**Background**

We supply handling machines to builders of packing lines, who fit them into their own lines. They ask for a four-axis palletizing robot on its pedestal, with a gripper that carries a whole layer of cartons. Many cartons are open trays, which can't be lifted by their tops or by squeezing.

**Goals**

- 500 kg at the tool flange, gripper included, out to 3,255 mm from the waist axis.
- Layers of 800 × 1,200 mm, up to 130 kg and 330 mm high, always level.
- Set-down up to 1.8 m above the floor, with the pallet's centre 2 m from the waist.
- Waist: ±140° at 75°/s or more. Tool: ±270° without unwinding.
- Repeatability of ±1 mm at the flange.
- 300 a year, at a works cost of 60,000 dollars at most, controller excluded.

**Constraints**

- Total mass up to 3.6 t. The foot is anchored within a strip 1.3 m wide, between conveyors.
- Some customers mount the arm on their own frames: eight M20 at (±250, ±350) and (±350, ±250) mm.
- Customers' own tools fit the flange: twelve M12 on a 180 mm circle, pilot 80 mm.
- Supply: three-phase 200 V from a separate controller cabinet, and air at 6 bar.
- Packing halls at 5 to 40 °C, with cardboard dust, in two shifts. Driven joints are greased without dismantling.
- If power or air fails, the arm stays up and the layer stays in. ISO 10218-1 applies.
- The maker is a general machine works that mills on three axes (largest table 1,250 mm square), turns, grinds, cuts gears, welds, saws, routs, and cuts and bends sheet. Foundries, forges, moulders, extruders, stampers and spring makers supply it. Castings come without heat treatment.

---

**A level layer without a motor for it**

A portal that covers the same circle would span 6.5 m and fence in the conveyors. A jointed arm does it from one foot. A driven pitch axis at the wrist would hold 500 × 9.81 × 0.25 = 1.2 kN m and add a motor and a reducer where weight hurts most. Two parallelograms need neither. The lower arm (1,200 mm) and a rear link keep the elbow carrier level. The forearm (1,550 mm) and an upper rod keep the wrist level. With the shoulder 255 mm ahead of the waist and the tool 250 mm ahead of the wrist pivot, the reach is 255 + 1,200 + 1,550 + 250 = 3,255 mm.

**How high the arm must stand**

With the lower arm upright and the forearm 15° up, the flange is 2,371 mm above the arm's mounting face, at a radius of 2.0 m. The gripper reaches 835 mm below the flange. Standing on the floor, the arm would lift it to only 1,536 mm. A pedestal of 430 mm on a 25 mm floor plate gives 1,991 mm. The base is a separate casting with the specified bolt pattern, so the arm also goes onto customers' frames.

**Balancing before choosing motors**

The shoulder feels everything beyond the elbow at the lower arm's length: 500 × 9.81 × 1.2 = 5.9 kN m from the payload, and the arm's own weight more than doubles that. A 7.5 kW motor of 48 N m on a 192.75:1 cycloidal reducer gives 48 × 192.75 × 0.8 = 7.4 kN m. Rather than take a larger drive, I hang a spring cylinder on each side. Fully forward, each pulls with 12.6 kN on a lever of 256 mm, 6.4 kN m together, and a 16 kN gas strut helps. I estimate that the motor then holds 7.1 to 7.3 kN m at worst, with the arm only partly forward, where the springs pull less.

At the elbow the payload alone asks for 500 × 9.81 × 1.55 = 7.6 kN m. Forearm, rod and wrist bring it to an estimated 9.4, and the reducer is rated at 7.0. A 28 kN gas strut on a crank of 95 mm lifts with 2.7 kN m, which leaves about 6.65. Shoulder and elbow share one motor type, which serves the cost aim.

The strut's push goes into the carrier's left cheek through a ball bearing of 260 × 320 mm. Its load is estimated at up to 60 kN, against a static rating of 163.

**A waist without play**

One pinion with 0.4 mm of backlash on a pitch radius of 279 mm would let the flange wander by 0.4 × 3,255 / 279 = 4.7 mm. One large hollow reducer would cure that, but at a price that the cost aim rules out. Two stock planetary gearboxes drive two pinions in the inner teeth of a slewing ring, and their amplifiers bias them against opposite flanks. Together they give 2 × 18 × 35 × 93/17 × 0.8 = 5.5 kN m rated and 13 at peak. The payload's inertia at full reach is 500 × 3.255² = 5,300 kg m², so peak torque would stop it from 85°/s in 0.6 s. The arm's inertia adds to that.

The tool axis has a 2 kW motor on a 102:1 reducer, 815 N m. Spread evenly over 1.78 × 1.44 m, a full gripper has 500 × (1.78² + 1.44²) / 12 = 220 kg m², and reaches 180°/s in 0.85 s at rated torque.

**Iron where screws pull, aluminium where weight hangs**

At 300 a year a sand-casting pattern pays and a die does not. Weldments of these shapes would take many jigs and hours. Most structural castings are ductile iron, which has its strength as cast. The wrist body is aluminium A356, because every kilogram there loads both arm drives. Without heat treatment it is soft, so its threads are three diameters deep or more.

A forearm in one piece would be 214 + 1,550 + 80 = 1,844 mm long, and our table measures 1,768 corner to corner. I split it 1,300 mm from the elbow, where a short nose is bolted on with four M16. The root has walls of 7 mm.

The upper rod dips by 54 mm to lie behind the forearm and its hose. At an estimated 44 kN this costs 44,000 × 54 / 21,000 = 113 MPa of bending, and 28 MPa of tension or compression comes on top.

**A floor that slides away**

Suction needs closed tops, and a clamp would have to squeeze trays. So the layer rides on rollers. A single floor would have to move out by more than 800 mm on one side. Two halves move 500 mm each and leave 1,020 mm open for a layer of 800. Two swinging bars and two side plates square the layer by air.

Each floor has a geared motor of 35 N m. Its shaft lies above the frame, and chains run down to a stub shaft at each side. A through shaft down there would cross the mouth by which the layer enters. Sprockets of 35 mm radius push each floor with 35 / 0.0354 = 990 N. Half a layer weighs 640 N, so even at a friction of 0.5 it resists with only 320.

The frame is sawn aluminium profile, and its plates are laser-cut. Neither needs tooling.

**Leads and hose**

Six leads rise through the waist in a tube of 80 mm bore. They are clamped on the floor plate and above the turntable, with about 1 m hanging free between the clamps to take the twist, so no plug does. The arm's harness climbs the rear link. At the tool, ±270° would wind a 48 mm hose round the gripper's neck, so it ends on a slip ring with an air union.

**When power or air fails**

Every servo and floor motor has a brake. The squaring bars lock past centre, so the layer stays in when the air is vented. Polyurethane buffers limit waist, shoulder and elbow. The waist's meet a solid post, which bends in a runaway and is then renewed.

**Assembly and service**

Floor plate, pedestal and base go first, then the slewing ring and the turret. Both waist gearboxes come in from behind and are lowered into the turntable. The lower arm is lowered between the turret's cheeks and its reducer enters from the right. The rear link, the carrier with its forearm, and the wrist follow. Springs and struts come next, and the gripper, built aside, last. The reducers and the slewing ring have outside grease nipples.

**Check against the brief**

- 500 kg at 3,255 mm: reach met, load not shown. By estimate the shoulder holds up to 7.3 of 7.4 kN m and the elbow 6.65 of 7.0, but at 5 °C the gas struts push about 5% less. Both sums must be redone with weighed castings, and stronger struts fitted if they fail; then to be tested.
- Layer: met by estimate from a height of 200 mm up, missed below. The bars meet the cartons 198 mm above the rollers and pass over a lower layer. The gripper takes most of the payload and leaves about 145 kg. Before release each bar needs a light apron down close to the rollers, to square lower layers and hold them in. Its path has to be worked out, and the light barriers, now 180 mm above the rollers, must come down to see such layers. The bars close to 796 mm. The plates close to 1,200, so they push cartons that stand out back into line, but can't press a full layer together. The mouth is 380 mm high. Both parallelograms keep it level.
- Set-down height: met, 1,991 mm against 1,800 at 2.0 m.
- Waist ±160° against ±140°, tool ±360° against ±270°: met. Waist speed: not shown. 75°/s takes 75 / 6 × 35 × 93/17 = 2,390 rpm, just what 4.5 kW at 18 N m gives, and 85°/s takes 2,710. The makers of motor and gearbox must confirm these speeds.
- Repeatability: to be tested.
- Cost: not costed. Passive levelling, stock waist gearboxes, one arm motor type and sawn profile serve it. The parts list must be priced against 60,000 dollars.
- Mass: met by estimate, 2,890 kg of 3,600. Heavy castings could bring it to about 3,260.
- Foot: met, 1,160 mm wide in a strip of 1,300.
- Both bolt patterns: met, eight M20 at (±250, ±350) and (±350, ±250) mm, and twelve M12 on 180 mm round an 80 mm pilot. 200 V and 6 bar: met by the motors and actuators chosen.
- Greasing: met for reducers and slewing ring. Waist gearboxes and passive pivots have no nipples. The gearboxes must be ordered greased for life, or with a port within reach.
- Power or air failure: met in layout for layers of 200 mm and more, to be tested; the bars don't hold lower ones in. The shoulder's brake must be ordered to hold 7,300 / 192.75 = 38 N m, the elbow's 33.
- Dust, temperature, two-shift duty and ISO 10218-1: to be tested. Reducer and bearing life must also be calculated from a working cycle, and the standard needs a risk assessment with the controller.

Weak spots that stay open:

- Shoulder and elbow can't use their full ranges together. Low down, the tool must stay about 1.4 m from the waist, or the forearm meets the lower arm. No stop prevents that, so the controller must limit both axes together.
- The balancer springs reach 660 MPa and must be shot-peened outside. Their fatigue life is still to be worked out.
- The first lower arms and wrist bodies need X-rays for voids.

One rules out release as drawn: the as-cast wrist limits the rod to about 52 kN. On a higher pedestal or with a short tool, with the forearm steeply down, the drives' peaks can exceed that, and a break would drop the load. Before release the elbow's lower stop must move up, so that the forearm can't hang that steeply. Its angle, and a buffer soft enough for the wrist, are still to be calculated. The model still has this stop and the light barriers in their old places, and its squaring bars have no aprons yet.

design.py (build123d, millimetres) builds the pieces and their assembly, and ends with product, the parts list, where each made piece names the folder of its shop programs. Part 1 of 6:

FILE: design.py
"""Four-axis palletizing robot, 500 kg at 3,255 mm, on its pedestal, with a roller-floor layer gripper."""

import functools
import math
from bisect import bisect
from itertools import accumulate
from typing import NamedTuple

from build123d import *


# Axes. The arm points along +x; "right" is the robot's right, -y.
PLATE_T, PEDESTAL_H = 25, 430
SHOULDER_X, SHOULDER_Z = 255, 750
LOWER_ARM_L, ELBOW_RISE, FOREARM_L = 1200, 260, 1550
TOOL_X, TOOL_DROP = 250, 240
LINK_X, LINK_Z = -475, 260  # the rear link's pivots, from the lower arm's
ROD_X, ROD_Z = 145, 160  # the upper rod's pivots, from the forearm's
SHOULDER_ANGLE, ELBOW_ANGLE = 17, 40
WAIST_RANGE, SHOULDER_RANGE, ELBOW_RANGE, TOOL_RANGE = (-160, 160), (-46, 95), (-15, 110), (-360, 360)

# Fits and stock
STOCK = 3  # on cast faces that are machined
DRAFT = 2
LEAD_IN = 1
PILOT_PLAY, DRIVE_PILOT_PLAY, WIDE_PILOT_PLAY = 0.06, 0.04, 0.25  # a spigot is so much under its bore; one in a ground seat, which lines the shoulder's bearings up; one from 300 across in a milled seat
PILOT_L, RECESS, FACE_CORD = 4, 6, 2.5  # between a pilot's end and the floor of its recess an O-ring is squeezed by a fifth
BEARING_GRIP = 0.03  # an m6 journal is so much over its ring's bore, an N7 seat so much under its ring
BEARING_SLIP = 0.04  # the play of a ring that floats, on a g6 journal or in a G7 bore
PITCH = {3: 0.5, 4: 0.7, 5: 0.8, 6: 1, 8: 1.25, 10: 1.5, 12: 1.75, 16: 2, 20: 2.5, 24: 3}
TAP_DRILL = {3: 2.5, 4: 3.3, 5: 4.2, 6: 5, 8: 6.8, 10: 8.5, 12: 10.2, 16: 14, 20: 17.5, 24: 21}
CLEARANCE = {3: 3.4, 4: 4.5, 5: 5.5, 6: 6.6, 8: 9, 10: 11, 12: 13.5, 16: 17.5, 20: 22}
HEAD_D = {3: 5.5, 4: 7, 5: 8.5, 6: 10, 8: 13, 10: 16, 12: 18, 16: 24, 20: 30}
SOCKET = {3: 2.5, 4: 3, 5: 4, 6: 5, 8: 6, 10: 8, 12: 10, 16: 14, 20: 17}
SINK_D = {6: 11, 8: 15, 10: 18, 12: 20, 16: 26, 20: 33}
DOWEL_D, DOWEL_DEPTH = 16, 15.5
TOOL_DOWEL_D, TOOL_DOWEL_DEPTH = 10, 10.5
GAUGE_D = 10  # each axis is zeroed by a gauge pin in two reamed holes, one on each side of the joint
WAIST_BUFFER, FORWARD_BUFFER, BACKWARD_BUFFER, ELBOW_BUFFER, BUFFER_STUD = (60, 40), (80, 40), (80, 50), (80, 60), 16  # across and high
HOB_TIP = 0.2  # its radius, in modules
TOOLING_D = 6.8  # through holes by which castings are screwed to the machine's table


class Reducer(NamedTuple):
    """A two-stage cycloidal reducer; lengths run from its output face."""

    length: float
    output_d: float
    body_d: float
    flange_d: float
    flange_from: float
    flange_to: float
    case_to: float
    pilot_d: float
    input_d: float
    case_bolts: tuple  # circle, count, first angle, thread
    output_bolts: tuple
    play: float = PILOT_PLAY  # of its pilots in their seats

    @property
    def bore(self):
        return self.input_d + 8


class Motor(NamedTuple):
    """A brushless servo with brake and encoder; lengths run from its flange face."""

    square: float
    flange_t: float
    stator_to: float
    brake_to: float
    encoder_to: float
    pilot_d: float
    circle: float
    thread: int
    shaft_d: float
    shaft_l: float
    key_w: float


class Coil(NamedTuple):
    d: float
    wire: float
    turns: float
    free: float


SHOULDER_REDUCER = Reducer(195, 335, 390, 440, 108, 148, 163, 180, 60, (415, 24, 7.5, 12), (245, 18, 0, 16), DRIVE_PILOT_PLAY)
ELBOW_REDUCER = Reducer(170, 315, 353, 395, 40, 80, 138, 180, 60, (374, 24, 7.5, 12), (260, 16, 11.25, 16), WIDE_PILOT_PLAY)
TOOL_REDUCER = Reducer(80, 160, 182, 221, 20, 38, 62, 70, 34, (204, 12, 15, 10), (118, 9, 0, 12))
ARM_MOTOR = Motor(220, 22, 250, 320, 375, 200, 235, 12, 42, 79, 12)
WAIST_MOTOR = Motor(180, 18, 185, 240, 280, 114.3, 200, 12, 35, 79, 10)
TOOL_MOTOR = Motor(130, 12, 115, 155, 190, 110, 145, 8, 22, 40, 6)

# Waist; heights are from the mounting face
FLANGE_D, FLANGE_T, BASE_D, BASE_H = 920, 30, 750, 104
BASE_BOLTS = [(sx * a, sy * b) for a, b in ((250, 350), (350, 250)) for sx in (1, -1) for sy in (1, -1)]
RING_D, RING_SPLIT_D, RING_H, RING_Z = 716, 642, 56, 100  # slewing ring
WAIST_MODULE, RING_TEETH, PINION_TEETH, PINION_W = 6, 93, 17, 44
PINION_R = WAIST_MODULE * (RING_TEETH - PINION_TEETH) / 2
PINION_ANGLES = (154, 206)
TABLE_D, TABLE_Z = 780, 197  # the turntable, and its machined top
TUBE_D, TUBE_BORE = 90, 80  # cable tube
RACE_GREASE_Z, RACE_GREASE_ANGLES = 30, [22.5 + 60 * k for k in range(6)]  # the raceway's nipples, behind holes in the turntable's skirt

# Shoulder, across the arm
CHEEK_IN, CHEEK_OUT, CHEEK_R = 200, 280, 262
SHOULDER_OUTPUT_Y, SHOULDER_MOTOR_Y, SHOULDER_BEARING_Y = -127, -360, 155
SUPPORT_BEARING, SUPPORT_FLOAT = (280, 350, 33), 1.5  # 61856 C4; the reducer alone locates the arm, and this inner ring floats on its trunnion, so far short of the shoulder
BALANCER_Y, ANCHOR_RISE, ANCHOR_REACH = 350, 268, 55
STRUT_Y, STRUT_FOOT, STRUT_HEAD = 164, (-181, 826), (-120, 490)  # its pins on turret and rear link

# Passive pivots, across the arm
PIVOT_BEARING, PIVOT_SEAL = (60, 95, 27), (75, 95, 10)  # 33012 and its lip seal
EYE_BEARING = (40, 80, 28)  # sealed spherical roller bearing
EYE_Y, LUG_IN, LUG_OUT, LUG_R, LUG_BORE = 60, 66, 100, 86, 100
CAP_D, CAP_T, CAP_CIRCLE = 160, 18, 132
CARRIER_IN, CARRIER_OUT, CARRIER_BOSS = 116, 147, 165
EAR_IN, EAR_OUT = 170, 225
ROD_IN, ROD_OUT = 80, 112
ELBOW_STRUT_Y, ELBOW_THROW, CRANK_SEAT_Y = 196, 95, 114  # the elbow's gas strut lies on the far side, and pushes on a pin under the axis
# The carrier's cheeks give: 0.35 out of line adds 7 kN to the 53 on this bearing, whose static rating is 163.
CRANK_BEARING, CRANK_BEARING_Y = (260, 320, 28), 118  # 61852, the elbow's second bearing: it takes the strut's push into the left cheek, in whose plain bore it floats
OVERRUN = 2  # degrees beyond its range at which the elbow meets its buffers
# At full speed and load the elbow carries 1.9 kJ with its rotor; weight takes 0.2 or more of it at either end, and a buffer the rest.
ELBOW_STOP_R, ELBOW_STOP_ANGLE, ELBOW_STOP_Y = 260, 90, -156  # the square head of a pin in the forearm runs between two buffers on the carrier
STOP_HEAD, STOP_HEAD_L, STOP_SHANK_D, STOP_SHANK_L = 80, 98, 70, 120  # under the buffer's 133 kN the shank bears on its lug with 110 MPa
ELBOW_OUTPUT_Y, ELBOW_MOTOR_Y, MOUNT_D, MOUNT_PILOT_D = -113, -165, 370, 320
FOREARM_JOINT = 1300  # the collar at which the short nose, with the wrist's pivot, is flanged on
WRIST_FLOOR, WRIST_PILOT_D = -105, 178
TOOL_FLANGE_D, TOOL_FLANGE_T, TOOL_CIRCLE = 206, 28, 180


# ---------------------------------------------------------------- faces, patterns and features
def top(z, x=0, y=0):
    return Plane((x, y, z), x_dir=(1, 0, 0), z_dir=(0, 0, 1))


def bottom(z, x=0, y=0):
    return Plane((x, y, z), x_dir=(1, 0, 0), z_dir=(0, 0, -1))


def right(y, x=0, z=0):
    return Plane((x, y, z), x_dir=(1, 0, 0), z_dir=(0, -1, 0))


def left(y, x=0, z=0):
    return Plane((x, y, z), x_dir=(1, 0, 0), z_dir=(0, 1, 0))


def front(x, y=0, z=0):
    return Plane((x, y, z), x_dir=(0, 1, 0), z_dir=(1, 0, 0))


def back(x, y=0, z=0):
    return Plane((x, y, z), x_dir=(0, 1, 0), z_dir=(-1, 0, 0))


def sides(y, x=0, z=0):
    return right(-y, x, z), left(y, x, z)


def polar(r, angle):
    return r * math.cos(math.radians(angle)), r * math.sin(math.radians(angle))


def ring(d, count, first=0):
    return [polar(d / 2, first + 360 * k / count) for k in range(count)]


def around(d, z, angles):
    """Faces on a cylinder about z, which look outward."""
    return [Plane((*polar(d / 2, a), z), x_dir=(0, 0, 1), z_dir=(*polar(1, a), 0)) for a in angles]


def corners(w, h):
    return [(w / 2, h / 2), (-w / 2, h / 2), (-w / 2, -h / 2), (w / 2, -h / 2)]


def feet(size):
    """Where a box of that size is screwed down, by a lug at each end."""
    return [(0, way * (size[1] / 2 + 10)) for way in (-1, 1)]


CENTRE = [(0, 0)]
X, Y, Z = Vector(1, 0, 0), Vector(0, 1, 0), Vector(0, 0, 1)


class Holes(NamedTuple):
    """Like holes in one face, whose normal points out of the metal."""

    face: Plane
    points: list
    d: float
    depth: float
    thread: int = 0
    thread_depth: float = 0
    sink_d: float = 0
    sink_depth: float = 0
    through: bool = True
    reamed: bool = False
    cone_d: float = 0

    @property
    def pilot(self):
        return self.d - 0.5 if self.reamed else self.d

    @property
    def pitch(self):
        return PITCH[self.thread] if self.d == TAP_DRILL[self.thread] else self.thread - self.d


class Seat(NamedTuple):
    """Bores (d, depth) on one axis. A depth of 0 faces the cast stock off."""

    face: Plane
    steps: list
    through: bool = False


class Flat(NamedTuple):
    """The floor of a milled pocket, or a milled face, with all that stands on it up to height."""

    face: Plane
    length: float
    width: float
    height: float = STOCK + 1
    corner: float = 10


def tapped(face, points, m, depth, through=False):
    return Holes(face, points, TAP_DRILL[m], depth if through else depth + 3 * PITCH[m], m, depth, through=through)


def cleared(face, points, m, depth, sunk=0, sink_d=0):
    return Holes(face, points, CLEARANCE[m], depth, sink_d=(sink_d or SINK_D[m]) if sunk else 0, sink_depth=sunk)


def countersunk(face, points, m, depth):
    return Holes(face, points, CLEARANCE[m], depth, cone_d=2.24 * m)


def dowelled(face, points, d, depth, through=False):
    return Holes(face, points, d, depth, through=through, reamed=True)


def tooling(y, depth, *places):
    return [Holes(face, CENTRE, TOOLING_D, depth) for x, z in places for face in sides(y, x, z)]


def tooling_holes(cuts):
    return [cut for cut in cuts if isinstance(cut, Holes) and cut.d == TOOLING_D and not cut.thread]


def polygon(points):
    """A face from corners (u, v), or (u, v, radius) where they are rounded."""
    edges, ends = [], []
    for before, corner, after in zip([points[-1], *points], points, [*points[1:], points[0]]):
        here = Vector(corner[:2])
        a, b = (Vector(before[:2]) - here).normalized(), (Vector(after[:2]) - here).normalized()
        radius, half = corner[2] if len(corner) > 2 else 0, math.radians(a.get_angle(b)) / 2
        reach = radius / math.tan(half)
        ends.append((here + a * reach, here + (a + b).normalized() * (radius / math.sin(half) - radius) if radius else None, here + b * reach))
    for (start, middle, end), following in zip(ends, [*ends[1:], ends[0]]):
        if middle is not None:
            edges.append(Edge.make_three_point_arc(start, middle, end))
        if (following[0] - end).length > 1e-6:
            edges.append(Edge.make_line(end, following[0]))
    face = Face(Wire(edges))
    return face if face.normal_at().Z > 0 else -face


def oblong(w, h, r=0, at=(0, 0)):
    return polygon([(at[0] + u, at[1] + v, r) for u, v in corners(w, h)])


def hexagon(across):
    return polygon(ring(across / math.cos(math.pi / 6), 6))


def disc(d, at=(0, 0)):
    return Face(Wire.make_circle(d / 2, top(0, *at)))


def annulus(d, wall):
    return Face(disc(d).outer_wire(), [disc(d - 2 * wall).outer_wire()])


def belt(circles, inset=0):
    """The outline that runs anticlockwise round circles (u, v, r) like a belt; a negative r is a hollow."""
    circles, spans, edges = [(Vector(u, v), r - inset) for u, v, r in circles], [], []
    for (a, ra), (b, rb) in zip(circles, [*circles[1:], circles[0]]):
        spans.append(math.degrees(math.atan2((b - a).Y, (b - a).X) - math.acos((ra - rb) / (b - a).length)))
    for k, (centre, r) in enumerate(circles):
        come, go, (after, r_after) = spans[k - 1], spans[k], circles[(k + 1) % len(circles)]
        sweep = (go - come) % 360 if r > 0 else -((come - go) % 360)
        edges.append(Edge.make_three_point_arc(*(centre + Vector(polar(r, come + sweep * t)) for t in (0, 0.5, 1))))
        edges.append(Edge.make_line(centre + Vector(polar(r, go)), after + Vector(polar(r_after, go))))
    return Face(Wire(edges))


def broken(profile, size=LEAD_IN):
    """An anticlockwise turned profile (r, z) with a lead-in on each square outer corner."""
    out = []
    for before, here, after in zip([profile[-1], *profile], profile, [*profile[1:], profile[0]]):
        a, b = Vector(before) - Vector(here), Vector(after) - Vector(here)
        if here[0] > 0 and abs(a.dot(b)) < 1e-6 and b.cross(a).Z > 0 and min(a.length, b.length) > 2 * size:
            out += [tuple(Vector(here) + way.normalized() * size)[:2] for way in (a, b)]
        else:
            out.append(here)
    return out


def turned(profile, face=Plane.XY, mode=Mode.ADD):
    """Revolves a profile (r, z) about a face's normal."""
    with BuildSketch(Plane(face.origin, x_dir=face.x_dir, z_dir=-face.y_dir)) as half:
        add(polygon(profile))
    return revolve(half.sketch, Axis(face.origin, face.z_dir), mode=mode)


def prism(outline, face, amount, mode=Mode.ADD, both=False):
    """Extrudes one outline, or several, from a face."""
    with BuildSketch(face) as sketch:
        add(outline)
    return extrude(sketch.sketch, amount, dir=face.z_dir, both=both, mode=mode)


def tube(bore, d, z0, z1, face=Plane.XY, mode=Mode.ADD):
    return turned([(bore / 2, z0), (d / 2, z0), (d / 2, z1), (bore / 2, z1)], face, mode)


def boss(face, d, depth, flare=3):
    """A drafted cast boss, with stock, under a face that is machined."""
    return turned([(0, -depth), (d / 2 + (depth + STOCK) * math.tan(math.radians(flare)), -depth), (d / 2, STOCK), (0, STOCK)], face)


def slab(outline, y0, y1, edge, draft=DRAFT):
    """A cast plate of a side outline (x, z), drafted from y0 to y1, where its edge is rounded."""
    with BuildPart() as plate:
        with BuildSketch(right(0)):
            add(outline)
        extrude(amount=abs(y1 - y0), taper=draft)
        fillet(plate.faces().sort_by(Axis.Y)[0].edges(), edge)
    return Pos(0, y0, 0) * (plate.part if y1 < y0 else plate.part.mirror(Plane.XZ))


def slab_side(point, angle, y0, y):
    """The drafted side of a slab at y. At y0 it passes through a point (x, z), and looks toward that angle."""
    way, slope = polar(1, angle), math.tan(math.radians(DRAFT))
    x, z = (p - w * slope * abs(y - y0) for p, w in zip(point, way))
    return Plane((x, y, z), x_dir=(-way[1], 0, way[0]), z_dir=(way[0], math.copysign(slope, y - y0), way[1]))


def draft_end(face):
    """Trims a casting at a face that lies along the pull, its x, with draft both ways."""
    prism(polygon([(0, 0), (300, -5.5), (300, 200), (-300, 200), (-300, -5.5)]), Plane(face.origin, x_dir=face.x_dir, z_dir=-face.y_dir), 500, Mode.SUBTRACT, both=True)


def cutter(profile):
    return Solid.revolve(Plane.XZ * polygon(profile), 360, Axis.Z)


def machine(features):
    """Cuts seats, flats and holes out of the part that is being built."""
    for feature in features:
        if isinstance(feature, Flat):
            prism(oblong(feature.length, feature.width, feature.corner), feature.face, feature.height, Mode.SUBTRACT)
        elif isinstance(feature, Seat):
            profile, level = [(0, STOCK + 1)], STOCK + 1
            for d, depth in feature.steps:
                mouth = min(level, 0)
                if depth + mouth > 2 * LEAD_IN:
                    profile += [(d / 2 + LEAD_IN, z) for z in sorted({level, mouth}, reverse=True)] + [(d / 2, mouth - LEAD_IN)]
                else:
                    profile.append((d / 2, level))
                profile.append((d / 2, level := -depth))
            turned([*profile, (0, level)], feature.face, Mode.SUBTRACT)
        else:
            steps = [(d, depth) for d, depth in ((feature.sink_d, feature.sink_depth), (feature.thread, feature.thread_depth)) if d]
            if not steps or steps[-1][1] < feature.depth:
                steps.append((feature.d, feature.depth))
            profile, level = [(0, 0)], 0
            for d, depth in steps:
                profile += [(d / 2, level), (d / 2, level := -depth)]
            if feature.cone_d:
                profile[1:2] = [(feature.cone_d / 2, 0), (feature.d / 2, (feature.d - feature.cone_d) / 2)]
            if feature.reamed and not feature.through:
                profile.append((feature.pilot / 2, level))
            drill = cutter([*profile, (0, level - (0 if feature.through else 0.3 * feature.pilot))])
            add([feature.face.location * Pos(*point) * drill for point in feature.points], mode=Mode.SUBTRACT)


def gear(module, teeth, tip_r, root_r, backlash, hobbed=False):
    """An involute outline of 20 degrees, with a tooth on +x."""
    pitch_r, pressure = module * teeth / 2, math.radians(20)
    base_r = pitch_r * math.cos(pressure)

    def half(r):
        roll = math.acos(base_r / max(r, base_r))
        return math.degrees((math.pi * module / 2 - backlash) / (2 * pitch_r) + math.tan(pressure) - pressure - math.tan(roll) + roll)

    def trochoid(angle):
        """A point (r, half the tooth's angle) of the fillet that the hob's rounded tip leaves."""
        tip, depth = HOB_TIP * module, pitch_r - root_r
        corner = math.pi * module / 4 + backlash / 2 - depth * math.tan(pressure) - tip * math.tan(math.pi / 4 - pressure / 2)
        roll = (depth - tip) * math.tan(angle)
        u, v = roll + tip * math.sin(angle), root_r + tip * (1 - math.cos(angle))
        return math.hypot(u, v), 180 / teeth - math.degrees((corner - roll) / pitch_r + math.atan2(u, v))

    foot_r, edges = max(base_r, root_r), []
    root = [trochoid(math.radians(angle)) for angle in (0, 20, 40, 52, 60, 66)] if hobbed else [(root_r, half(root_r))]
    radii = [foot_r + (tip_r - foot_r) * (k / 4) ** 1.5 for k in range(5)]
    for k in range(teeth):
        at, step = 360 * k / teeth, 360 / teeth
        for way in (-1, 1):
            edges.append(Edge.make_spline([Vector(polar(r, at + way * half(r))) for r in radii]))
            if foot_r > root_r:
                edges.append(Edge.make_spline([Vector(polar(r, at + way * turn)) for r, turn in (*root, (foot_r, half(foot_r)))]))
        edges.append(Edge.make_three_point_arc(*(polar(tip_r, at + way * half(tip_r)) for way in (-1, 0, 1))))
        edges.append(Edge.make_three_point_arc(*(polar(root_r, at + turn) for turn in (root[0][1], step / 2, step - root[0][1]))))
    face = Face(Wire(edges))
    return face if face.normal_at().Z > 0 else -face


# ---------------------------------------------------------------- lofted limbs
def section(x, y0, y1, z0, z1, n, mid, slope):
    """The outline across X at x: y0 to y1 wide at height mid, z0 to z1 high. n: 2 an ellipse, 6 nearly square. Both halves lean in from mid by slope, the draft."""
    y, half, edges = (y0 + y1) / 2, (y1 - y0) / 2, []
    for high in (z1 - mid, z0 - mid):
        lean = min(slope * abs(high), 0.6 * half)
        turns = [k * math.pi / 400 for k in range(401)]
        rise = [abs(math.sin(t)) ** (2 / n) if 0 < k < 400 else 0 for k, t in enumerate(turns)]
        fine = [(y + (half - lean * r) * math.copysign(abs(math.cos(t)) ** (2 / n), math.cos(t)), mid + high * r) for t, r in zip(turns, rise)]
        run = [0, *accumulate(math.dist(a, b) for a, b in zip(fine, fine[1:]))]
        spots = [(bisect(run, s := run[-1] * k / 12) - 1, s) for k in range(1, 12)]
        inner = [[a + (b - a) * (s - run[i]) / (run[i + 1] - run[i]) for a, b in zip(fine[i], fine[i + 1])] for i, s in spots]
        ways = [Vector(0, -lean, way * high).normalized() * (run[-1] / 12) for way in (1, -1)]
        edges.append(Edge.make_spline([Vector(x, *p) for p in (fine[0], *inner, fine[-1])], ways, parameters=list(range(13)), scale=False))
    return Wire(edges)


def even(rows):
    """Rows at even steps, on curves that pass through the given ones and never overshoot them."""
    steps = [math.hypot(b[0] - a[0], max(abs(v - u) for u, v in zip(a[1:5], b[1:5]))) for a, b in zip(rows, rows[1:])]
    rates = [[(v - u) / h for u, v in zip(a, b)] for a, b, h in zip(rows, rows[1:], steps)]
    slopes = [rates[0], *([2 * p * q / (p + q) if p * q > 0 else 0 for p, q in zip(a, b)] for a, b in zip(rates, rates[1:])), rates[-1]]
    out, count = [], min(max(round(sum(steps) / 25), 16), 30)
    for i in range(count):
        s, k = i * sum(steps) / (count - 1), 0
        while k < len(steps) - 1 and s > steps[k]:
            s, k = s - steps[k], k + 1
        t, h = s / steps[k], steps[k]
        out.append([(1 + 2 * t) * (1 - t) ** 2 * a + t * (1 - t) ** 2 * h * p + t * t * (3 - 2 * t) * b + t * t * (t - 1) * h * q for a, b, p, q in zip(rows[k], rows[k + 1], slopes[k], slopes[k + 1])])
    return out


def limb(rows, at):
    """A smooth solid along X of the plane "at", through rows (x, y0, y1, z0, z1, n), drafted from that plane."""
    rows = even([(*row, 0) for row in rows])
    near = [(rows[max(k - 1, 0)], rows[min(k + 1, len(rows) - 1)]) for k in range(len(rows))]
    steep = [min(math.hypot(1, max(abs(b[1] - a[1]), abs(b[2] - a[2])) / (b[0] - a[0])), 4) for a, b in near]
    return Solid.make_loft([at * section(*row, math.tan(math.radians(DRAFT)) * s) for row, s in zip(rows, steep)])


def eye(x, z, r, half):
    """The round end of a limb about its pivot, drafted both ways."""
    rim = r - half * math.tan(math.radians(1.5))
    return turned([(0, -half), (rim, -half, 10), (r, 0), (rim, half, 10), (0, half)], left(0, x, z))


UPRIGHT = Plane((0, 0, 0), x_dir=(0, 0, 1), z_dir=(0, 1, 0))  # rows: z, rear x, front x, right y, left y, fullness
LEVEL = right(0)  # rows: x, lower z, upper z, and how far left and right, fullness


# ---------------------------------------------------------------- pedestal and base
FOOT_ANGLE = 55  # the feet stand further apart across the arm than along it
FOOT_ANGLES = (FOOT_ANGLE, 180 - FOOT_ANGLE, 180 + FOOT_ANGLE, -FOOT_ANGLE)
NECK_R, NECK_BORE_R = 126, 88
SUMP_X = -95
NECK_GROOVE = [(SUMP_X, 0, 10), (0, 0, 72)]  # cored down the back of the bore, for a key to reach the sump's plug
PEDESTAL_ROWS = [(14, 350, 250), (75, 312, 228), (140, 256, 198), (205, 192, 166), (270, 140, 135), (330, NECK_R, NECK_R), (385, NECK_R, NECK_R)]  # z, radius over a leg, between legs
PEDESTAL_ROOM = [(-40, 341, 251), (50, 305, 223), (140, 228, 178), (230, 133, 121), (310, NECK_BORE_R + 3, NECK_BORE_R + 3), (390, NECK_BORE_R, NECK_BORE_R), (470, NECK_BORE_R, NECK_BORE_R)]
FOOT_R, FOOT_T, FOOT_SPREAD = 378, 36, 60
FOOT_OUTLINE = [(290, 0, 96), (452, 0, 16)]  # a pointed toe
FOOT_BOLTS = [tuple(Vector(FOOT_R, v).rotate(Axis.Z, angle))[:2] for angle in FOOT_ANGLES for v in (-FOOT_SPREAD / 2, FOOT_SPREAD / 2)]
RIM_D = 780  # the flanges bear outside this circle
BASE_DOWELS = ring(860, 2, 90)
PANEL_W, PANEL_H, PANEL_R, PANEL_Z = 220, 200, 290, 135  # the connector panel faces the rear
PANEL_BOLTS = corners(PANEL_W - 24, PANEL_H - 24)
PANEL_WINDOW = (PANEL_W - 46, PANEL_H - 48, 10)
PANEL_FACE = Plane((-PANEL_R, 0, PANEL_Z), x_dir=-Y, z_dir=-X)
PEDESTAL_CUTS = [
    *(Seat(bottom(0, *polar(FOOT_R - 40, angle)), [(280, 0)]) for angle in FOOT_ANGLES),
    Seat(top(PEDESTAL_H), [(FLANGE_D + 10, 0)]),
    Holes(top(PEDESTAL_H), ring(720, 4), TOOLING_D, 45),
    cleared(top(FOOT_T), FOOT_BOLTS, 20, FOOT_T),
    tapped(top(PEDESTAL_H), BASE_BOLTS, 20, FLANGE_T + 4, through=True),
    dowelled(top(PEDESTAL_H), BASE_DOWELS, DOWEL_D, DOWEL_DEPTH),
    tapped(PANEL_FACE, PANEL_BOLTS, 6, 14),
]


def star(rows):
    """A loft through four-lobed sections, whose lobes run out over the feet."""
    turns = [a + (b - a) % 360 * k / 10 for a, b in zip(FOOT_ANGLES, [*FOOT_ANGLES[1:], FOOT_ANGLE]) for k in range(10)]
    lobes = [((1 + math.cos(math.radians(36 * k))) / 2) ** 1.6 for k in range(40)]
    wires = [Wire([Edge.make_spline([Vector(*polar(low + (high - low) * f, turn), z) for turn, f in zip(turns, lobes)], periodic=True, parameters=[*((turn - FOOT_ANGLE) % 360 for turn in turns), 360])]) for z, high, low in rows]
    return Solid.make_loft(wires)


@functools.cache
def pedestal_skin():
    with BuildPart() as skin:
        add(star(PEDESTAL_ROWS))
        under, over = PEDESTAL_H - FLANGE_T, PEDESTAL_H + STOCK
        turned([(0, under - 90), (NECK_R - 16, under - 90), (NECK_R + 24, under - 38, 50), (340, under - 3, 200), (FLANGE_D / 2, under + 2, 5), (FLANGE_D / 2, over), (RIM_D / 2, over), (RIM_D / 2 - 12, over - 10), (300, over - 14), (0, over - 50)])
        for angle in FOOT_ANGLES:
            prism(belt(FOOT_OUTLINE), top(-STOCK).rotated((0, 0, angle)), FOOT_T + STOCK)
        for depth, flare in ((0, 0), (250, 1)):  # connector housing
            with BuildSketch(PANEL_FACE.offset(-depth)):
                add(oblong(PANEL_W + 10 + 8 * flare, PANEL_H + 10 + 8 * flare, 16 + 40 * flare))
        loft()
    return skin.part


@functools.cache
def pedestal_room():
    with BuildPart() as room:
        add(star(PEDESTAL_ROOM))
        prism(belt(NECK_GROOVE), top(0), PEDESTAL_H)
        prism(oblong(*PANEL_WINDOW), PANEL_FACE.offset(10), -260)
        prism(oblong(PANEL_W - 22, PANEL_H - 22, 24), PANEL_FACE.offset(-24), -200)  # behind its frame the housing is cored out
    return room.part


def make_pedestal():
    with BuildPart() as pedestal:
        add(pedestal_skin())
        add(pedestal_room(), mode=Mode.SUBTRACT)
        machine(PEDESTAL_CUTS)
    return pedestal.part


BASE_FLOOR = 30  # under the cable tube
# The waist's stop is a solid post in a deep socket. In a runaway (8.4 kJ) it bends about 40 degrees at 130 kN, and is renewed
POST_R, POST_D, POST_H, POST_SEAT_Z, POST_DEPTH, DOG_ANGLE, DOG_H = 418, 50, 190, 66, 60, 9, 70
POST_GRIP = 0.06  # a stop pin is so much over its bore
WAIST_GAUGE, SUMP = [(440, 0)], bottom(6, SUMP_X)  # spent grease is let out through the connector panel's window
RING_INNER_BOLTS, TUBE_BOLTS = ring(605, 24, 7.5), ring(112, 4, 45)
BASE_EARTH = bottom(6, 0, 60)
BASE_CUTS = [
    Seat(bottom(0), [(FLANGE_D + 10, 0)]),
    Seat(top(BASE_H), [(BASE_D + 10, 0), (RING_SPLIT_D, BASE_H - RING_Z)]),
    Seat(top(BASE_FLOOR), [(160, 0), (TUBE_D, BASE_FLOOR - 4)], through=True),
    Holes(top(BASE_FLOOR), ring(420, 4, 45), TOOLING_D, BASE_FLOOR),
    cleared(top(FLANGE_T + 5), BASE_BOLTS, 20, FLANGE_T + 5, sunk=5, sink_d=42),
    Seat(top(POST_SEAT_Z, -POST_R), [(POST_D + 16, 0), (POST_D, POST_DEPTH)]),
    Holes(bottom(0, -POST_R), CENTRE, 12, POST_SEAT_Z - POST_DEPTH),  # vents the socket
    dowelled(top(FLANGE_T + 4), WAIST_GAUGE, GAUGE_D, 18),
    tapped(SUMP, CENTRE, 20, 14, through=True),
    dowelled(bottom(0), BASE_DOWELS, DOWEL_D, DOWEL_DEPTH),
    tapped(top(RING_Z), RING_INNER_BOLTS, 12, 28),
    tapped(top(BASE_FLOOR), TUBE_BOLTS, 6, 12),
    tapped(BASE_EARTH, CENTRE, 6, 12),
]


@functools.cache
def base_skin():
    with BuildPart() as skin:
        r, high = BASE_D / 2, BASE_H + STOCK
        underside = [(0, 6), (296, 6, 8), (300, 56, 16), (352, 56, 16), (356, 6, 6), (RIM_D / 2 - 10, 6), (RIM_D / 2, -STOCK), (FLANGE_D / 2 + 1, -STOCK)]
        outside = [(FLANGE_D / 2 - 1, FLANGE_T + 2, 5), (r + 1, FLANGE_T + 4, 12), (r - 2, high)]
        inside = [(286, high), (280, 20, 10), (80, 20, 6), (72, BASE_FLOOR + STOCK), (0, BASE_FLOOR + STOCK)]
        turned(underside + outside + inside)
        with BuildSketch(top(FLANGE_T - 5)):  # the stop post's socket
            add(belt([(*polar(POST_R - 6, angle), 44) for angle in (172, 180, 188)]))
        extrude(amount=POST_SEAT_Z + STOCK - FLANGE_T + 5, taper=DRAFT)
    return skin.part


def make_base():
    with BuildPart() as base:
        add(base_skin())
        machine(BASE_CUTS)
    return base.part


LEG_Y, LEG_FROM, LEG_TO = (CHEEK_IN + CHEEK_OUT) / 2, -235, 185
LEG_BOLTS = [(x, y) for y in (-LEG_Y, LEG_Y) for x in (-180, -120, 30, 90, 150)]
LEG_DOWELS = [(-50, -LEG_Y), (-50, LEG_Y)]
RING_OUTER_BOLTS = [p for p in ring(690, 24) if not CHEEK_IN < abs(p[1]) < CHEEK_OUT]
GEARBOX_FACES = [top(TABLE_Z, *polar(PINION_R, a)) for a in PINION_ANGLES]
GEARBOX_PILOT_D, GEARBOX_BOLTS, GEARBOX_H = 130, ring(165, 4, 45), 165
RING_TOP, TABLE_CEILING = RING_Z + RING_H, 172
ARM_BOX, TURRET_BOX = (80, 130, 70), top(TABLE_Z + STOCK, 50, 140).rotated((0, 0, 90))  # junction box for encoders and fans
TABLE_GREASE, TABLE_EARTH = [polar(WAIST_MODULE * RING_TEETH / 2, a) for a in (-6, 6)], top(TABLE_Z + STOCK, -60, 70)  # the nipples stand over the ring's teeth
# The waist's leads are clamped on the floor plate and high over the turntable. Between the clamps 1 m hangs free in a loop, and twists by 160 degrees a metre
BUNDLE_D, BUNDLE_PITCH, FLOOR_CLAMP_R, TURRET_CLAMP_Z = 100, 120, 110, 414
CLAMP_W, CLAMP_WALL = 32, 6
BUNDLE_RISE, BUNDLE_BOLTS = BUNDLE_D / 2 + CLAMP_WALL, ring(BUNDLE_PITCH, 2, 90)
MAST_T, MAST_FOOT, MAST_BOLTS = 6, 50, [(32, -45), (32, 45)]  # the bracket that carries the upper clamp
MAST_FACE = Plane((0, -BUNDLE_RISE - MAST_T, TABLE_Z + STOCK + MAST_T), x_dir=-Y, z_dir=-Z)
DOG_SLOPE = math.tan(math.radians(DRAFT))
WAIST_BUFFERS = [
    Plane(Vector(*polar(POST_R + 5, way * DOG_ANGLE), BASE_H + 5) + Vector(*polar(DOG_SLOPE, way * (DOG_ANGLE - 90)), 1) * DOG_H / 2, x_dir=(*polar(1, way * DOG_ANGLE), 0), z_dir=(*polar(1, way * (90 + DOG_ANGLE)), DOG_SLOPE))
    for way in (-1, 1)
]
TURNTABLE_CUTS = [
    *(tapped(face, CENTRE, 12, 19) for face in WAIST_BUFFERS),
    Seat(bottom(RING_TOP - 6), [(RING_D, 6)]),
    Seat(top(TABLE_Z), [(TUBE_D + 40, 0), (TUBE_D + 6, TABLE_Z - TABLE_CEILING + 4)], through=True),  # the tube's V-ring runs on this face
    *(Holes(face, CENTRE, 18, 19) for face in around(TABLE_D, RING_Z + RACE_GREASE_Z, RACE_GREASE_ANGLES)),
    dowelled(top(BASE_H + 5 + DOG_H), WAIST_GAUGE, GAUGE_D, DOG_H, through=True),
    *(Flat(top(TABLE_Z, (LEG_FROM + LEG_TO) / 2, y), LEG_TO - LEG_FROM + 16, CHEEK_OUT - CHEEK_IN + 10) for y in (-LEG_Y, LEG_Y)),
    *(Seat(face, [(196, 0), (GEARBOX_PILOT_D, TABLE_Z - TABLE_CEILING + 4)], through=True) for face in GEARBOX_FACES),
    Holes(top(TABLE_Z + STOCK), [(-60, -150), (-60, 150), (250, -110), (250, 110)], TOOLING_D, 35),
    cleared(top(TABLE_Z + STOCK), RING_OUTER_BOLTS, 12, TABLE_Z + STOCK - RING_TOP, sunk=9),
    cleared(bottom(TABLE_CEILING - 2), LEG_BOLTS, 20, 30, sunk=3),
    dowelled(top(TABLE_Z), LEG_DOWELS, DOWEL_D, DOWEL_DEPTH),
    tapped(TURRET_BOX, feet(ARM_BOX), 5, 10),
    tapped(TABLE_EARTH, CENTRE, 6, 12),
    tapped(top(TABLE_Z + STOCK), [(v, MAST_FACE.origin.Y - u) for u, v in MAST_BOLTS], 8, 16),
    tapped(top(TABLE_Z + STOCK), TABLE_GREASE, 8, 30, through=True),
    *(tapped(face, GEARBOX_BOLTS, 10, 28, through=True) for face in GEARBOX_FACES),
]


@functools.cache
def turntable_skin():
    with BuildPart() as skin:
        r, high, low, skirt = TABLE_D / 2, TABLE_Z + STOCK, TABLE_CEILING - 2, BASE_H + 5
        underside = [(0, low), (324, low, 5), (327, RING_TOP - STOCK), (RING_D / 2 - 4, RING_TOP - STOCK), (RING_D / 2 - 2, RING_TOP - 6), (r - 17, RING_TOP - 6, 4)]
        turned([*underside, (r - 15, skirt), (r, skirt), (r - 4, high, 16), (0, high)])
        with BuildSketch(top(skirt)):  # stop dog
            add(polygon([polar(r - 8, -DOG_ANGLE), (*polar(POST_R + 44, -DOG_ANGLE), 5), (*polar(POST_R + 44, DOG_ANGLE), 5), polar(r - 8, DOG_ANGLE)]))
        extrude(amount=DOG_H, taper=DRAFT)
    return skin.part


def make_turntable():
    with BuildPart() as table:
        add(turntable_skin())
        machine(TURNTABLE_CUTS)
    return table.part


SHOULDER = (SHOULDER_X, SHOULDER_Z)
LINK_FOOT = (SHOULDER_X + LINK_X, SHOULDER_Z + LINK_Z)
ANCHOR = (SHOULDER_X, SHOULDER_Z + ANCHOR_RISE)
CHEEK_BACK = [(*SHOULDER, CHEEK_R), (344, 1041, -41), (*ANCHOR, 50), (166, 1041, -41), (*SHOULDER, CHEEK_R), (-260, 830, -255), (60, 560, 150), (-520, 560, -400), (-160, 215, 75), (-215, 150, 30), (145, 150, 30), (330, 205, -150)]
CHEEKS = {-1: [*CHEEK_BACK, (434, 606, 60)], 1: [*CHEEK_BACK, (400, 330, -80), (465, 490, 62)]}  # right and left; the left one's chin hangs lower
SHIELD, SHIELD_T = [(-265, 262, 30), (-130, 262, 30), (-20, 660, 40), (-385, 630, 50)], 9  # a web behind each leg shields the waist motors
CHEEK_RIM, CHEEK_WEB_Y, SOLE_TOP = 20, 227, 248  # the cheeks are hollowed from inside
CHEEK_POCKET = [(-184, SOLE_TOP + 20, 20), (140, SOLE_TOP + 20, 20), (250, 455, 25), (20, 545, 25), (-40, 520, 25)]
HORN_Z = 560
HORN_ROWS = [(HORN_Z, -72, 50, -250, 250, 6), (650, -78, 28, -240, 240, 6), (730, -125, 28, -170, 170, 5), (820, -225, 5, -104, 104, 5), (920, -285, -60, -97, 97, 6), (1010, -304, -136, -94, 94, 7)]
HORN_FLOOR = 30  # closes the horn's foot to a box, which the rear link twists
HORN_ROOM = [(HORN_Z + HORN_FLOOR, -46, 18, -224, 224, 5), (650, -54, 2, -194, 194, 5), (730, -97, 2, -105, 105, 4), (820, -195, -14, -70, 70, 4), (930, -265, -90, -58, 58, 4)]
HORN_INLET = [(-10, -30, 24), (-10, 12, 24)]  # the arm's harness goes in through the floor
HORN_WINDOW = [(-62, 745, 34), (-120, 830, 34)]  # the arm's harness comes out here
LEDGE_Z = 488
SHOULDER_GAUGE = polar(238, 62)  # from the axis, with the arm upright
APRON = [(146, TABLE_Z + 25, 8), (172, TABLE_Z + 25, 8), (212, 310, 60), (328, 442, 20), (362, 458, 8), (390, LEDGE_Z, 4), (300, LEDGE_Z, 6), (300, LEDGE_Z - 18, 6), (314, LEDGE_Z - 30, 6), (190, 322, 60)]  # the sloping wall between the legs, and the ledge over it
APRON_SLOT, APRON_SLOT_AT = (170, 196, 16), (-110, 340)  # beside the right leg, for a hand to reach the leads
TURRET_CABLE_HOLE = (10, 300)
CAP_BOLTS = ring(CAP_CIRCLE, 12, 15)
SHOULDER_FLANGE_Y = SHOULDER_OUTPUT_Y - SHOULDER_REDUCER.flange_from
TRUNNION_Y, TRUNNION_D, TRUNNION_PILOT_D, TRUNNION_BOLTS = 240, 390, 320, ring(358, 12, 15)
ANCHOR_SEAT_D = 60


def lug_cuts(x, z, y=LUG_OUT, inner=LUG_IN, through=False):
    """Both lugs of a fork, fine-bored and tapped for the pivot's flanges."""
    steps = [(CAP_D + 16, 0), (LUG_BORE, y - inner + 2)]
    return [cut for face in sides(y, x, z) for cut in (Seat(face, steps, through=True), tapped(face, CAP_BOLTS, 10, y - inner if through else 22, through))]


def eye_cuts(x, z, y=EYE_Y, relief=EYE_Y):
    """The seats of a pivot's two bearings and seals."""
    steps = [(CAP_D - 10, 0), (PIVOT_BEARING[1] - BEARING_GRIP, PIVOT_BEARING[2] + PIVOT_SEAL[2] + 1), (PIVOT_BEARING[1] - 10, relief)]
    return [Seat(face, steps, through=relief == y) for face in sides(y, x, z)]


def anchor_cuts(face, **through):
    return [Seat(face, [(ANCHOR_SEAT_D + 26, 0)]), tapped(face, CENTRE, 24, 38)._replace(**through)]


TURRET_CUTS = [
    *(Flat(face, LEG_TO - LEG_FROM + 50, 24, CHEEK_OUT - CHEEK_IN + 2) for face in sides(CHEEK_IN - 1, (LEG_FROM + LEG_TO) / 2, TABLE_Z - 12)),  # the soles of the legs
    Seat(right(-CHEEK_OUT, *SHOULDER), [(SHOULDER_REDUCER.flange_d + 4, CHEEK_OUT + SHOULDER_FLANGE_Y), (SHOULDER_REDUCER.body_d, CHEEK_OUT - CHEEK_IN + 2)], through=True),
    Seat(left(CHEEK_OUT, *SHOULDER), [(SHOULDER_REDUCER.flange_d + 4, CHEEK_OUT - TRUNNION_Y), (TRUNNION_PILOT_D, CHEEK_OUT - CHEEK_IN + 2)], through=True),
    tapped(right(SHOULDER_FLANGE_Y, *SHOULDER), ring(*SHOULDER_REDUCER.case_bolts[:3]), 12, 25),
    tapped(left(TRUNNION_Y, *SHOULDER), TRUNNION_BOLTS, 12, 25),
    *lug_cuts(*LINK_FOOT),
    *(cut for face in (*sides(BALANCER_Y - ANCHOR_REACH, *ANCHOR), left(STRUT_Y - ANCHOR_REACH, *STRUT_FOOT)) for cut in anchor_cuts(face, depth=70, through=True)),
    tapped(bottom(TABLE_Z), LEG_BOLTS, 20, 35),
    dowelled(bottom(TABLE_Z), LEG_DOWELS, DOWEL_D, DOWEL_DEPTH),
    dowelled(left(CHEEK_OUT, SHOULDER_X + SHOULDER_GAUGE[0], SHOULDER_Z + SHOULDER_GAUGE[1]), CENTRE, GAUGE_D, CHEEK_OUT - CHEEK_IN, through=True),
    *tooling(CHEEK_OUT, 35, (-120, 300), (110, 310), (200, 440), (-20, 510)),
    *tooling(CHEEK_OUT, 55, (88, 917), (422, 917)),
]


@functools.cache
def turret_skin():
    with BuildPart() as skin:
        kept = [disc(SHOULDER_REDUCER.flange_d + 20, SHOULDER), Pos(SHOULDER_GAUGE) * disc(40, SHOULDER), oblong(1000, 2 * SOLE_TOP)]
        for way, cheek in CHEEKS.items():
            add(slab(belt(cheek), way * CHEEK_IN, way * CHEEK_OUT, 16))
            add(slab(belt(SHIELD), way * CHEEK_IN, way * (CHEEK_IN + SHIELD_T), 4))
            prism(belt(cheek, CHEEK_RIM) - kept, right(0), -way * CHEEK_WEB_Y, Mode.SUBTRACT)
        add(limb(HORN_ROWS, UPRIGHT))
        eye(*LINK_FOOT, LUG_R + 2, LUG_OUT - 4)
        for face in sides(LUG_OUT, *LINK_FOOT):
            boss(face, CAP_D + 4, 50)
        add(limb(HORN_ROOM, UPRIGHT), mode=Mode.SUBTRACT)
        prism(belt(HORN_INLET), top(HORN_Z), HORN_FLOOR, Mode.SUBTRACT)
        boss(left(STRUT_Y - ANCHOR_REACH, *STRUT_FOOT), 70, 52)
        prism(belt(HORN_WINDOW), right(-40), 150, Mode.SUBTRACT)
        prism(polygon([(-400, 915), (-150, 915, 60), (60, 960), (60, 1200), (-400, 1200)]), right(0), LUG_IN, Mode.SUBTRACT, both=True)  # the rear link's fork
        prism(polygon(APRON), right(0), CHEEK_WEB_Y + 2, both=True)
        prism(oblong(*APRON_SLOT, APRON_SLOT_AT), front(100), 300, Mode.SUBTRACT)
        for way in (-1, 1):
            add(slab(belt(CHEEK_POCKET), way * CHEEK_IN, way * (CHEEK_OUT - 26), 12), mode=Mode.SUBTRACT)
        for face in sides(BALANCER_Y - ANCHOR_REACH, *ANCHOR):
            boss(face, 66, 30, 12)
            turned([(0, -80), (27, -80), (25, -54, 6), (0, -54)], face, Mode.SUBTRACT)
        draft_end(Plane((0, 0, TABLE_Z - STOCK - 3.6), x_dir=Y, z_dir=-Z))
        turned([(0, 1), (27, 1), (24, -30), (0, -30)], right(-CHEEK_OUT, *TURRET_CABLE_HOLE), Mode.SUBTRACT)
    return skin.part


def make_turret():
    with BuildPart() as turret:
        add(turret_skin())
        machine(TURRET_CUTS)
    return turret.part


# ---------------------------------------------------------------- lower arm and rear link
HUB_R, HUB_RIGHT, HUB_LEFT, HUB_WALL_Y = 198, SHOULDER_OUTPUT_Y - 8, 190, -96

LOWER_ARM_ROWS = [
    (-40, -170, 182, -120, 175, 6), (60, -172, 212, -128, 180, 6), (150, -122, 227, -132, 180, 5), (260, -48, 222, -160, 175, 4.5), (380, -8, 206, -172, 172, 4),
    (600, 3, 176, -174, 174, 4), (850, -20, 141, -192, 192, 4), (1080, -60, 107, -219, 219, 6), (LOWER_ARM_L, -88, 88, -219, 219, 8),
]
LOWER_ARM_ROOM = [(60, -120, 160, -85, 135, 4), (150, -95, 200, -92, 145, 4), (260, -30, 207, -135, 150, 4), (380, 6, 192, -150, 150, 4), (600, 17, 162, -152, 152, 4), (810, -3, 134, -170, 170, 4), (1070, -45, 96, -203, 203, 5)]
LOWER_ARM_PANEL = [(60, 330, 30), (150, 300, 30), (105, 700, 26), (62, 700, 26)]  # the hollow in each side
FORK_ROOT, FORK_STEP = 950, 1078  # the arm is closed up to the carrier, but for a round notch in which the forearm lies at the end of its range
HUB_POCKET, HUB_POCKET_AT, HUB_POCKET_YS = (150, 200, 14), (170, -22), (-88, 116)  # a square opening in the hub's front, over the turret's ledge
HAND_HOLE = Plane((176, 0, 640), x_dir=(0, 1, 0), z_dir=(polar(1, 8)[0], 0, polar(1, 8)[1]))
HAND_HOLE_W, HAND_HOLE_H = 100, 180
HAND_HOLE_BOLTS = [(0, v * (HAND_HOLE_H / 2 - 14)) for v in (-1, 1)]
# At full speed and load the shoulder carries 2.4 kJ with its rotor. A degree past the backward limit two buffers, good for 3.1 kJ, meet the rear link's foot and its fork
BACKWARD_PAD, BACKWARD_PAD_Y, BACKWARD_RIB = (-3, 529), 88, (100, 24)  # inside, a rib so deep and thick takes the blow to the side walls
BACKWARD_BUFFERS = [slab_side(BACKWARD_PAD, 180, 0, way * (BACKWARD_BUFFER[0] / 2 + 2)) for way in (-1, 1)]
LOWER_ARM_CUTS = [
    dowelled(left(185, *SHOULDER_GAUGE), CENTRE, GAUGE_D, 22),
    Seat(right(HUB_RIGHT - 14), [(2 * HUB_R + 6, 14), (SHOULDER_REDUCER.output_d, 22)]),
    tapped(HAND_HOLE, HAND_HOLE_BOLTS, 6, 14),
    *(tapped(face, CENTRE, 12, 19) for face in BACKWARD_BUFFERS),
    Seat(left(HUB_LEFT), [(2 * HUB_R + 6, 0), (SUPPORT_BEARING[1] - BEARING_GRIP, HUB_LEFT - SHOULDER_BEARING_Y)]),
    cleared(left(HUB_WALL_Y + 3), ring(*SHOULDER_REDUCER.output_bolts[:3]), 16, HUB_WALL_Y + 3 - SHOULDER_OUTPUT_Y, sunk=3),
    *lug_cuts(0, LOWER_ARM_L, EAR_OUT, EAR_IN),
    *tooling(185, 94, (30, 230), (140, 190), (80, 690)),
    *tooling(EAR_OUT, 65, (0, 1102), (48, 1102)),
]


def fork_gap(wall=0):
    half = [(CARRIER_IN + 2 + wall, FORK_ROOT - wall, 76 + wall), (CARRIER_IN + 2 + wall, FORK_STEP - wall, 28 - wall), (EAR_IN + wall, FORK_STEP - wall, 16 + wall), (EAR_IN + wall, LOWER_ARM_L + 100)]
    prism(polygon(half + [(-y, *rest) for y, *rest in half[::-1]]), front(0), 200, Mode.SUBTRACT, both=True)


@functools.cache
def lower_arm_skin():
    with BuildPart() as skin:
        add(limb(LOWER_ARM_ROWS, UPRIGHT))
        eye(0, LOWER_ARM_L, 94, EAR_OUT - 4)
        turned([(0, HUB_RIGHT + 12), (92, HUB_RIGHT + 12), (100, HUB_RIGHT + 5), (160, HUB_RIGHT + 5), (164, HUB_RIGHT - STOCK), (HUB_R - 2, HUB_RIGHT - STOCK), (HUB_R + 3, 0), (HUB_R - 3, HUB_LEFT + STOCK), (0, HUB_LEFT + STOCK)], left(0))
        for face in sides(EAR_OUT, 0, LOWER_ARM_L):
            boss(face, CAP_D + 6, 70)
        fork_gap()
        for way in (-1, 1):
            add(slab(belt(LOWER_ARM_PANEL, -4), way * 190, way * 163, 7, 12), mode=Mode.SUBTRACT)
            add(slab(Pos(BACKWARD_PAD) * oblong(24, BACKWARD_BUFFER[0] + 20, 8, (12, 0)), 0, way * BACKWARD_PAD_Y, 3))
        prism(oblong(HAND_HOLE_W + 14, HAND_HOLE_H + 14, HAND_HOLE_W / 2 + 7), HAND_HOLE, -24)
    return skin.part


@functools.cache
def lower_arm_room():
    with BuildPart() as room:
        add(limb(LOWER_ARM_ROOM, UPRIGHT))
        fork_gap(wall=14)
        prism(oblong(2 * BACKWARD_RIB[0], BACKWARD_RIB[1], 8, BACKWARD_PAD), right(0), EAR_OUT, Mode.SUBTRACT, both=True)
        seat_r, shoulder = SUPPORT_BEARING[1] / 2 - STOCK, SHOULDER_BEARING_Y + STOCK
        turned([(0, HUB_WALL_Y + 2), (HUB_R - 15, HUB_WALL_Y + 2, 25), (HUB_R - 15, 120, 20), (164, 140), (164, shoulder), (seat_r, shoulder), (seat_r, HUB_LEFT + 10), (0, HUB_LEFT + 10)], left(0))
        prism(oblong(HAND_HOLE_W - 36, HAND_HOLE_H - 56, HAND_HOLE_W / 2 - 18), HAND_HOLE.offset(10), -50)
        for y in HUB_POCKET_YS:
            add(slab(oblong(*HUB_POCKET, HUB_POCKET_AT), 0, y, 8))
    return room.part


def make_lower_arm():
    with BuildPart() as arm:
        add(lower_arm_skin())
        add(lower_arm_room(), mode=Mode.SUBTRACT)
        machine(LOWER_ARM_CUTS)
    return arm.part


REAR_LINK_ROWS = [(0, -82, 82, -54, 54, 6), (90, -132, 48, -57, 57, 6), (190, -172, 12, -58, 58, 6), (360, -180, -8, -62, 62, 6), (610, -162, -10, -62, 62, 6), (860, -138, 2, -60, 60, 6), (1100, -102, 48, -57, 57, 6), (LOWER_ARM_L, -80, 80, -54, 54, 6)]
REAR_LINK_POCKET = [(-80, 76, 22), (0, 0, -84), (-2, 110, 22), (170, 270, -200), (1470, 600, -1500), (4, 1090, 22), (0, LOWER_ARM_L, -84), (-58, 1106, 22), (540, 660, 678), (140, 330, 300), (-52, 215, 98)]
CLAMP_PITCH = 60
LINK_CLAMPS = [(-95, 330), (-72, 800)]  # harness clamps
LINK_CLAMP_Y = -66
CLAMP_BOLTS = [(-CLAMP_PITCH / 2, 0), (CLAMP_PITCH / 2, 0)]
LINK_WING, LINK_WING_T, LINK_WING_H, LINK_WING_Y = (-28, 503), 42, 100, 147  # a degree past the forward limit its two buffers, good for 2.6 kJ, land on the lower arm's hub, with a lever of 503 and 15 of stroke
WING_OUTLINE = [(0, -LINK_WING_H / 2, 9), (0, LINK_WING_H / 2, 9), (-LINK_WING_T, LINK_WING_H / 2, 9), (-LINK_WING_T, -LINK_WING_H / 2, 24)]  # the strut swings past its last corner
FORWARD_BUFFERS = [slab_side(LINK_WING, 0, 0, way * (LINK_WING_Y - FORWARD_BUFFER[0] / 2 - 3)) for way in (-1, 1)]
LINK_GATE = left(LINK_WING_Y, LINK_WING[0] - LINK_WING_T / 2, LINK_WING[1])
REAR_LINK_CUTS = [
    *(tapped(face, CENTRE, 12, LINK_WING_T - 5, through=True) for face in FORWARD_BUFFERS),
    Seat(LINK_GATE, [(44, 0)]),
    *eye_cuts(0, 0),
    *eye_cuts(0, LOWER_ARM_L),
    *anchor_cuts(left(STRUT_Y - ANCHOR_REACH, *STRUT_HEAD)),
    *(tapped(right(LINK_CLAMP_Y, *p), CLAMP_BOLTS, 6, 16) for p in LINK_CLAMPS),
    *(Holes(right(-12, x, z), CENTRE, TOOLING_D, 24) for x, z in ((-95, 125), (-45, 135), (-80, 620), (-58, 1070), (-15, 1075))),
]


@functools.cache
def rear_link_skin():
    with BuildPart() as skin:
        add(limb(REAR_LINK_ROWS, UPRIGHT))
        for z in (0, LOWER_ARM_L):
            eye(0, z, 84, EYE_Y - 4)
        for way in (-1, 1):
            add(slab(belt(REAR_LINK_POCKET), way * 70, way * 12, 14, 5), mode=Mode.SUBTRACT)
        for face in (*sides(EYE_Y), *sides(EYE_Y, 0, LOWER_ARM_L)):
            boss(face, 132, 30, 10)
        boss(left(STRUT_Y - ANCHOR_REACH, *STRUT_HEAD), 66, 101, 6)
        add(slab(oblong(70, 54, 8, (STRUT_HEAD[0] + 35, STRUT_HEAD[1])), 0, 90, 3))  # a web between that boss and the wing
        for way in (-1, 1):
            add(slab(Pos(LINK_WING) * polygon(WING_OUTLINE), 0, way * LINK_WING_Y, 3))
            add(slab(oblong(LINK_WING_T + 16, LINK_WING_H + 16, 9, (LINK_WING[0] - LINK_WING_T / 2, LINK_WING[1])), 0, way * 63, 3))  # the wing's root
        for p, width in zip(LINK_CLAMPS, (144, 120)):
            add(slab(oblong(width, 44, 12, p), -8, LINK_CLAMP_Y, 3))
    return skin.part


def make_rear_link():
    with BuildPart() as link:
        add(rear_link_skin())
        machine(REAR_LINK_CUTS)
    return link.part


# ---------------------------------------------------------------- elbow carrier; its origin is on the third axis
CARRIER_R = 196
CARRIER_PIVOT, CARRIER_TAIL, ROD_EYE = (0, -ELBOW_RISE), (LINK_X, LINK_Z - ELBOW_RISE), (ROD_X, ROD_Z)
CARRIER_CHEEK = [(-230, 20, 92), (-250, -215, -135), (*CARRIER_PIVOT, 78), (205, -270, -122), (0, 0, CARRIER_R)]
CARRIER_EAR = [(*ROD_EYE, 60), (0, 0, CARRIER_R)]
CARRIER_TAIL_ROWS = [(LINK_X, -LUG_R, LUG_R, -94, 94, 7), (-380, -84, 106, -101, 101, 7), (-270, -88, 134, -141, 141, 8), (-120, -120, 165, -144, 144, 8)]
CARRIER_TAIL_ROOM = [(-380, -56, 62, -72, 72, 5), (-325, -64, 80, -98, 98, 5), (-266, -68, 96, -114, 114, 5)]
ROD_PIN_D, ROD_PIN_PILOT_D, ROD_PIN_BOLTS = 96, 50, ring(74, 6)
MOUNT_BOLTS = ring(346, 16, 11.25)
CARRIER_BOX, ELBOW_BOX = top(142, -290), (110, 130, 105)
ELBOW_ENDS, ELBOW_GAUGE = (ELBOW_RANGE[0] - OVERRUN, ELBOW_RANGE[1] + OVERRUN), (60, -168)  # it is zeroed with the forearm level
CHEEK_RECESS, CHEEK_RECESS_DEPTH = [(-228, -58, 9), (-192, -68, 9), (-202, -32, 9)], 6  # behind the motor's mount
STOP_GAP, STOP_LUG_OUT = STOP_HEAD / 2 + ELBOW_BUFFER[1], ELBOW_STOP_Y - ELBOW_BUFFER[0] / 2 - 4
STOP_ANGLES, STOP_LUG_TIP = [ELBOW_STOP_ANGLE - end for end in ELBOW_ENDS], ELBOW_STOP_R + ELBOW_BUFFER[0] / 2 + 8
STOP_LUGS = [  # the upper and the lower, each along and across the pin's radius at that end of its swing
    [(165, STOP_GAP), (STOP_LUG_TIP, STOP_GAP, 8), (STOP_LUG_TIP, STOP_GAP + 30, 12), (165, 220, 8)],
    [(165, -STOP_GAP), (STOP_LUG_TIP, -STOP_GAP, 8), (STOP_LUG_TIP, -STOP_GAP - 30, 12), (205, -158, 30), (144, -126)],
]
STOP_GUSSET, STOP_GUSSET_Y = [(170, -20), (194, -20), (218, -110), (288, -115), (288, -132), (140, -215), (118, -150)], 163  # it stays the lower lug to the cheek's rim and the pivot's boss
ELBOW_BUFFERS = [slab_side(tuple(Vector(ELBOW_STOP_R, way * STOP_GAP).rotate(Axis.Z, angle)), angle - 90 * way, -CARRIER_IN, ELBOW_STOP_Y) for angle, way in zip(STOP_ANGLES, (1, -1))]
CARRIER_CUTS = [
    tapped(CARRIER_BOX, feet(ELBOW_BOX), 5, 10),
    *(tapped(face, CENTRE, 12, 19) for face in ELBOW_BUFFERS),
    dowelled(left(CARRIER_OUT + STOCK, *ELBOW_GAUGE), CENTRE, GAUGE_D, CARRIER_OUT + STOCK - CARRIER_IN, through=True),
    Seat(right(-CARRIER_OUT), [(MOUNT_D + 3, 0), (MOUNT_PILOT_D, CARRIER_OUT - CARRIER_IN + 2)], through=True),
    Seat(left(CARRIER_OUT + STOCK), [(CRANK_BEARING[1] + BEARING_SLIP, CARRIER_OUT + STOCK - CARRIER_IN + 2)], through=True),
    tapped(right(-CARRIER_OUT), MOUNT_BOLTS, 12, CARRIER_OUT - CARRIER_IN, through=True),
    *(Seat(seat.face, [(140, 0), *seat.steps[1:]]) for seat in eye_cuts(*CARRIER_PIVOT, CARRIER_BOSS, 40)),
    *lug_cuts(*CARRIER_TAIL),
    Seat(left(CARRIER_OUT, *ROD_EYE), [(ROD_PIN_D + 4, 0), (ROD_PIN_PILOT_D, CARRIER_OUT - CARRIER_IN + 2)], through=True),
    tapped(left(CARRIER_OUT, *ROD_EYE), ROD_PIN_BOLTS, 8, 20),
    *tooling(CARRIER_OUT + STOCK, 40, (-95, -172), (-215, 0), (-215, 85)),
    *tooling(STOP_GUSSET_Y + 1, 58, (84, -194)),
    *tooling(115, 55, (-372, -30)),
]
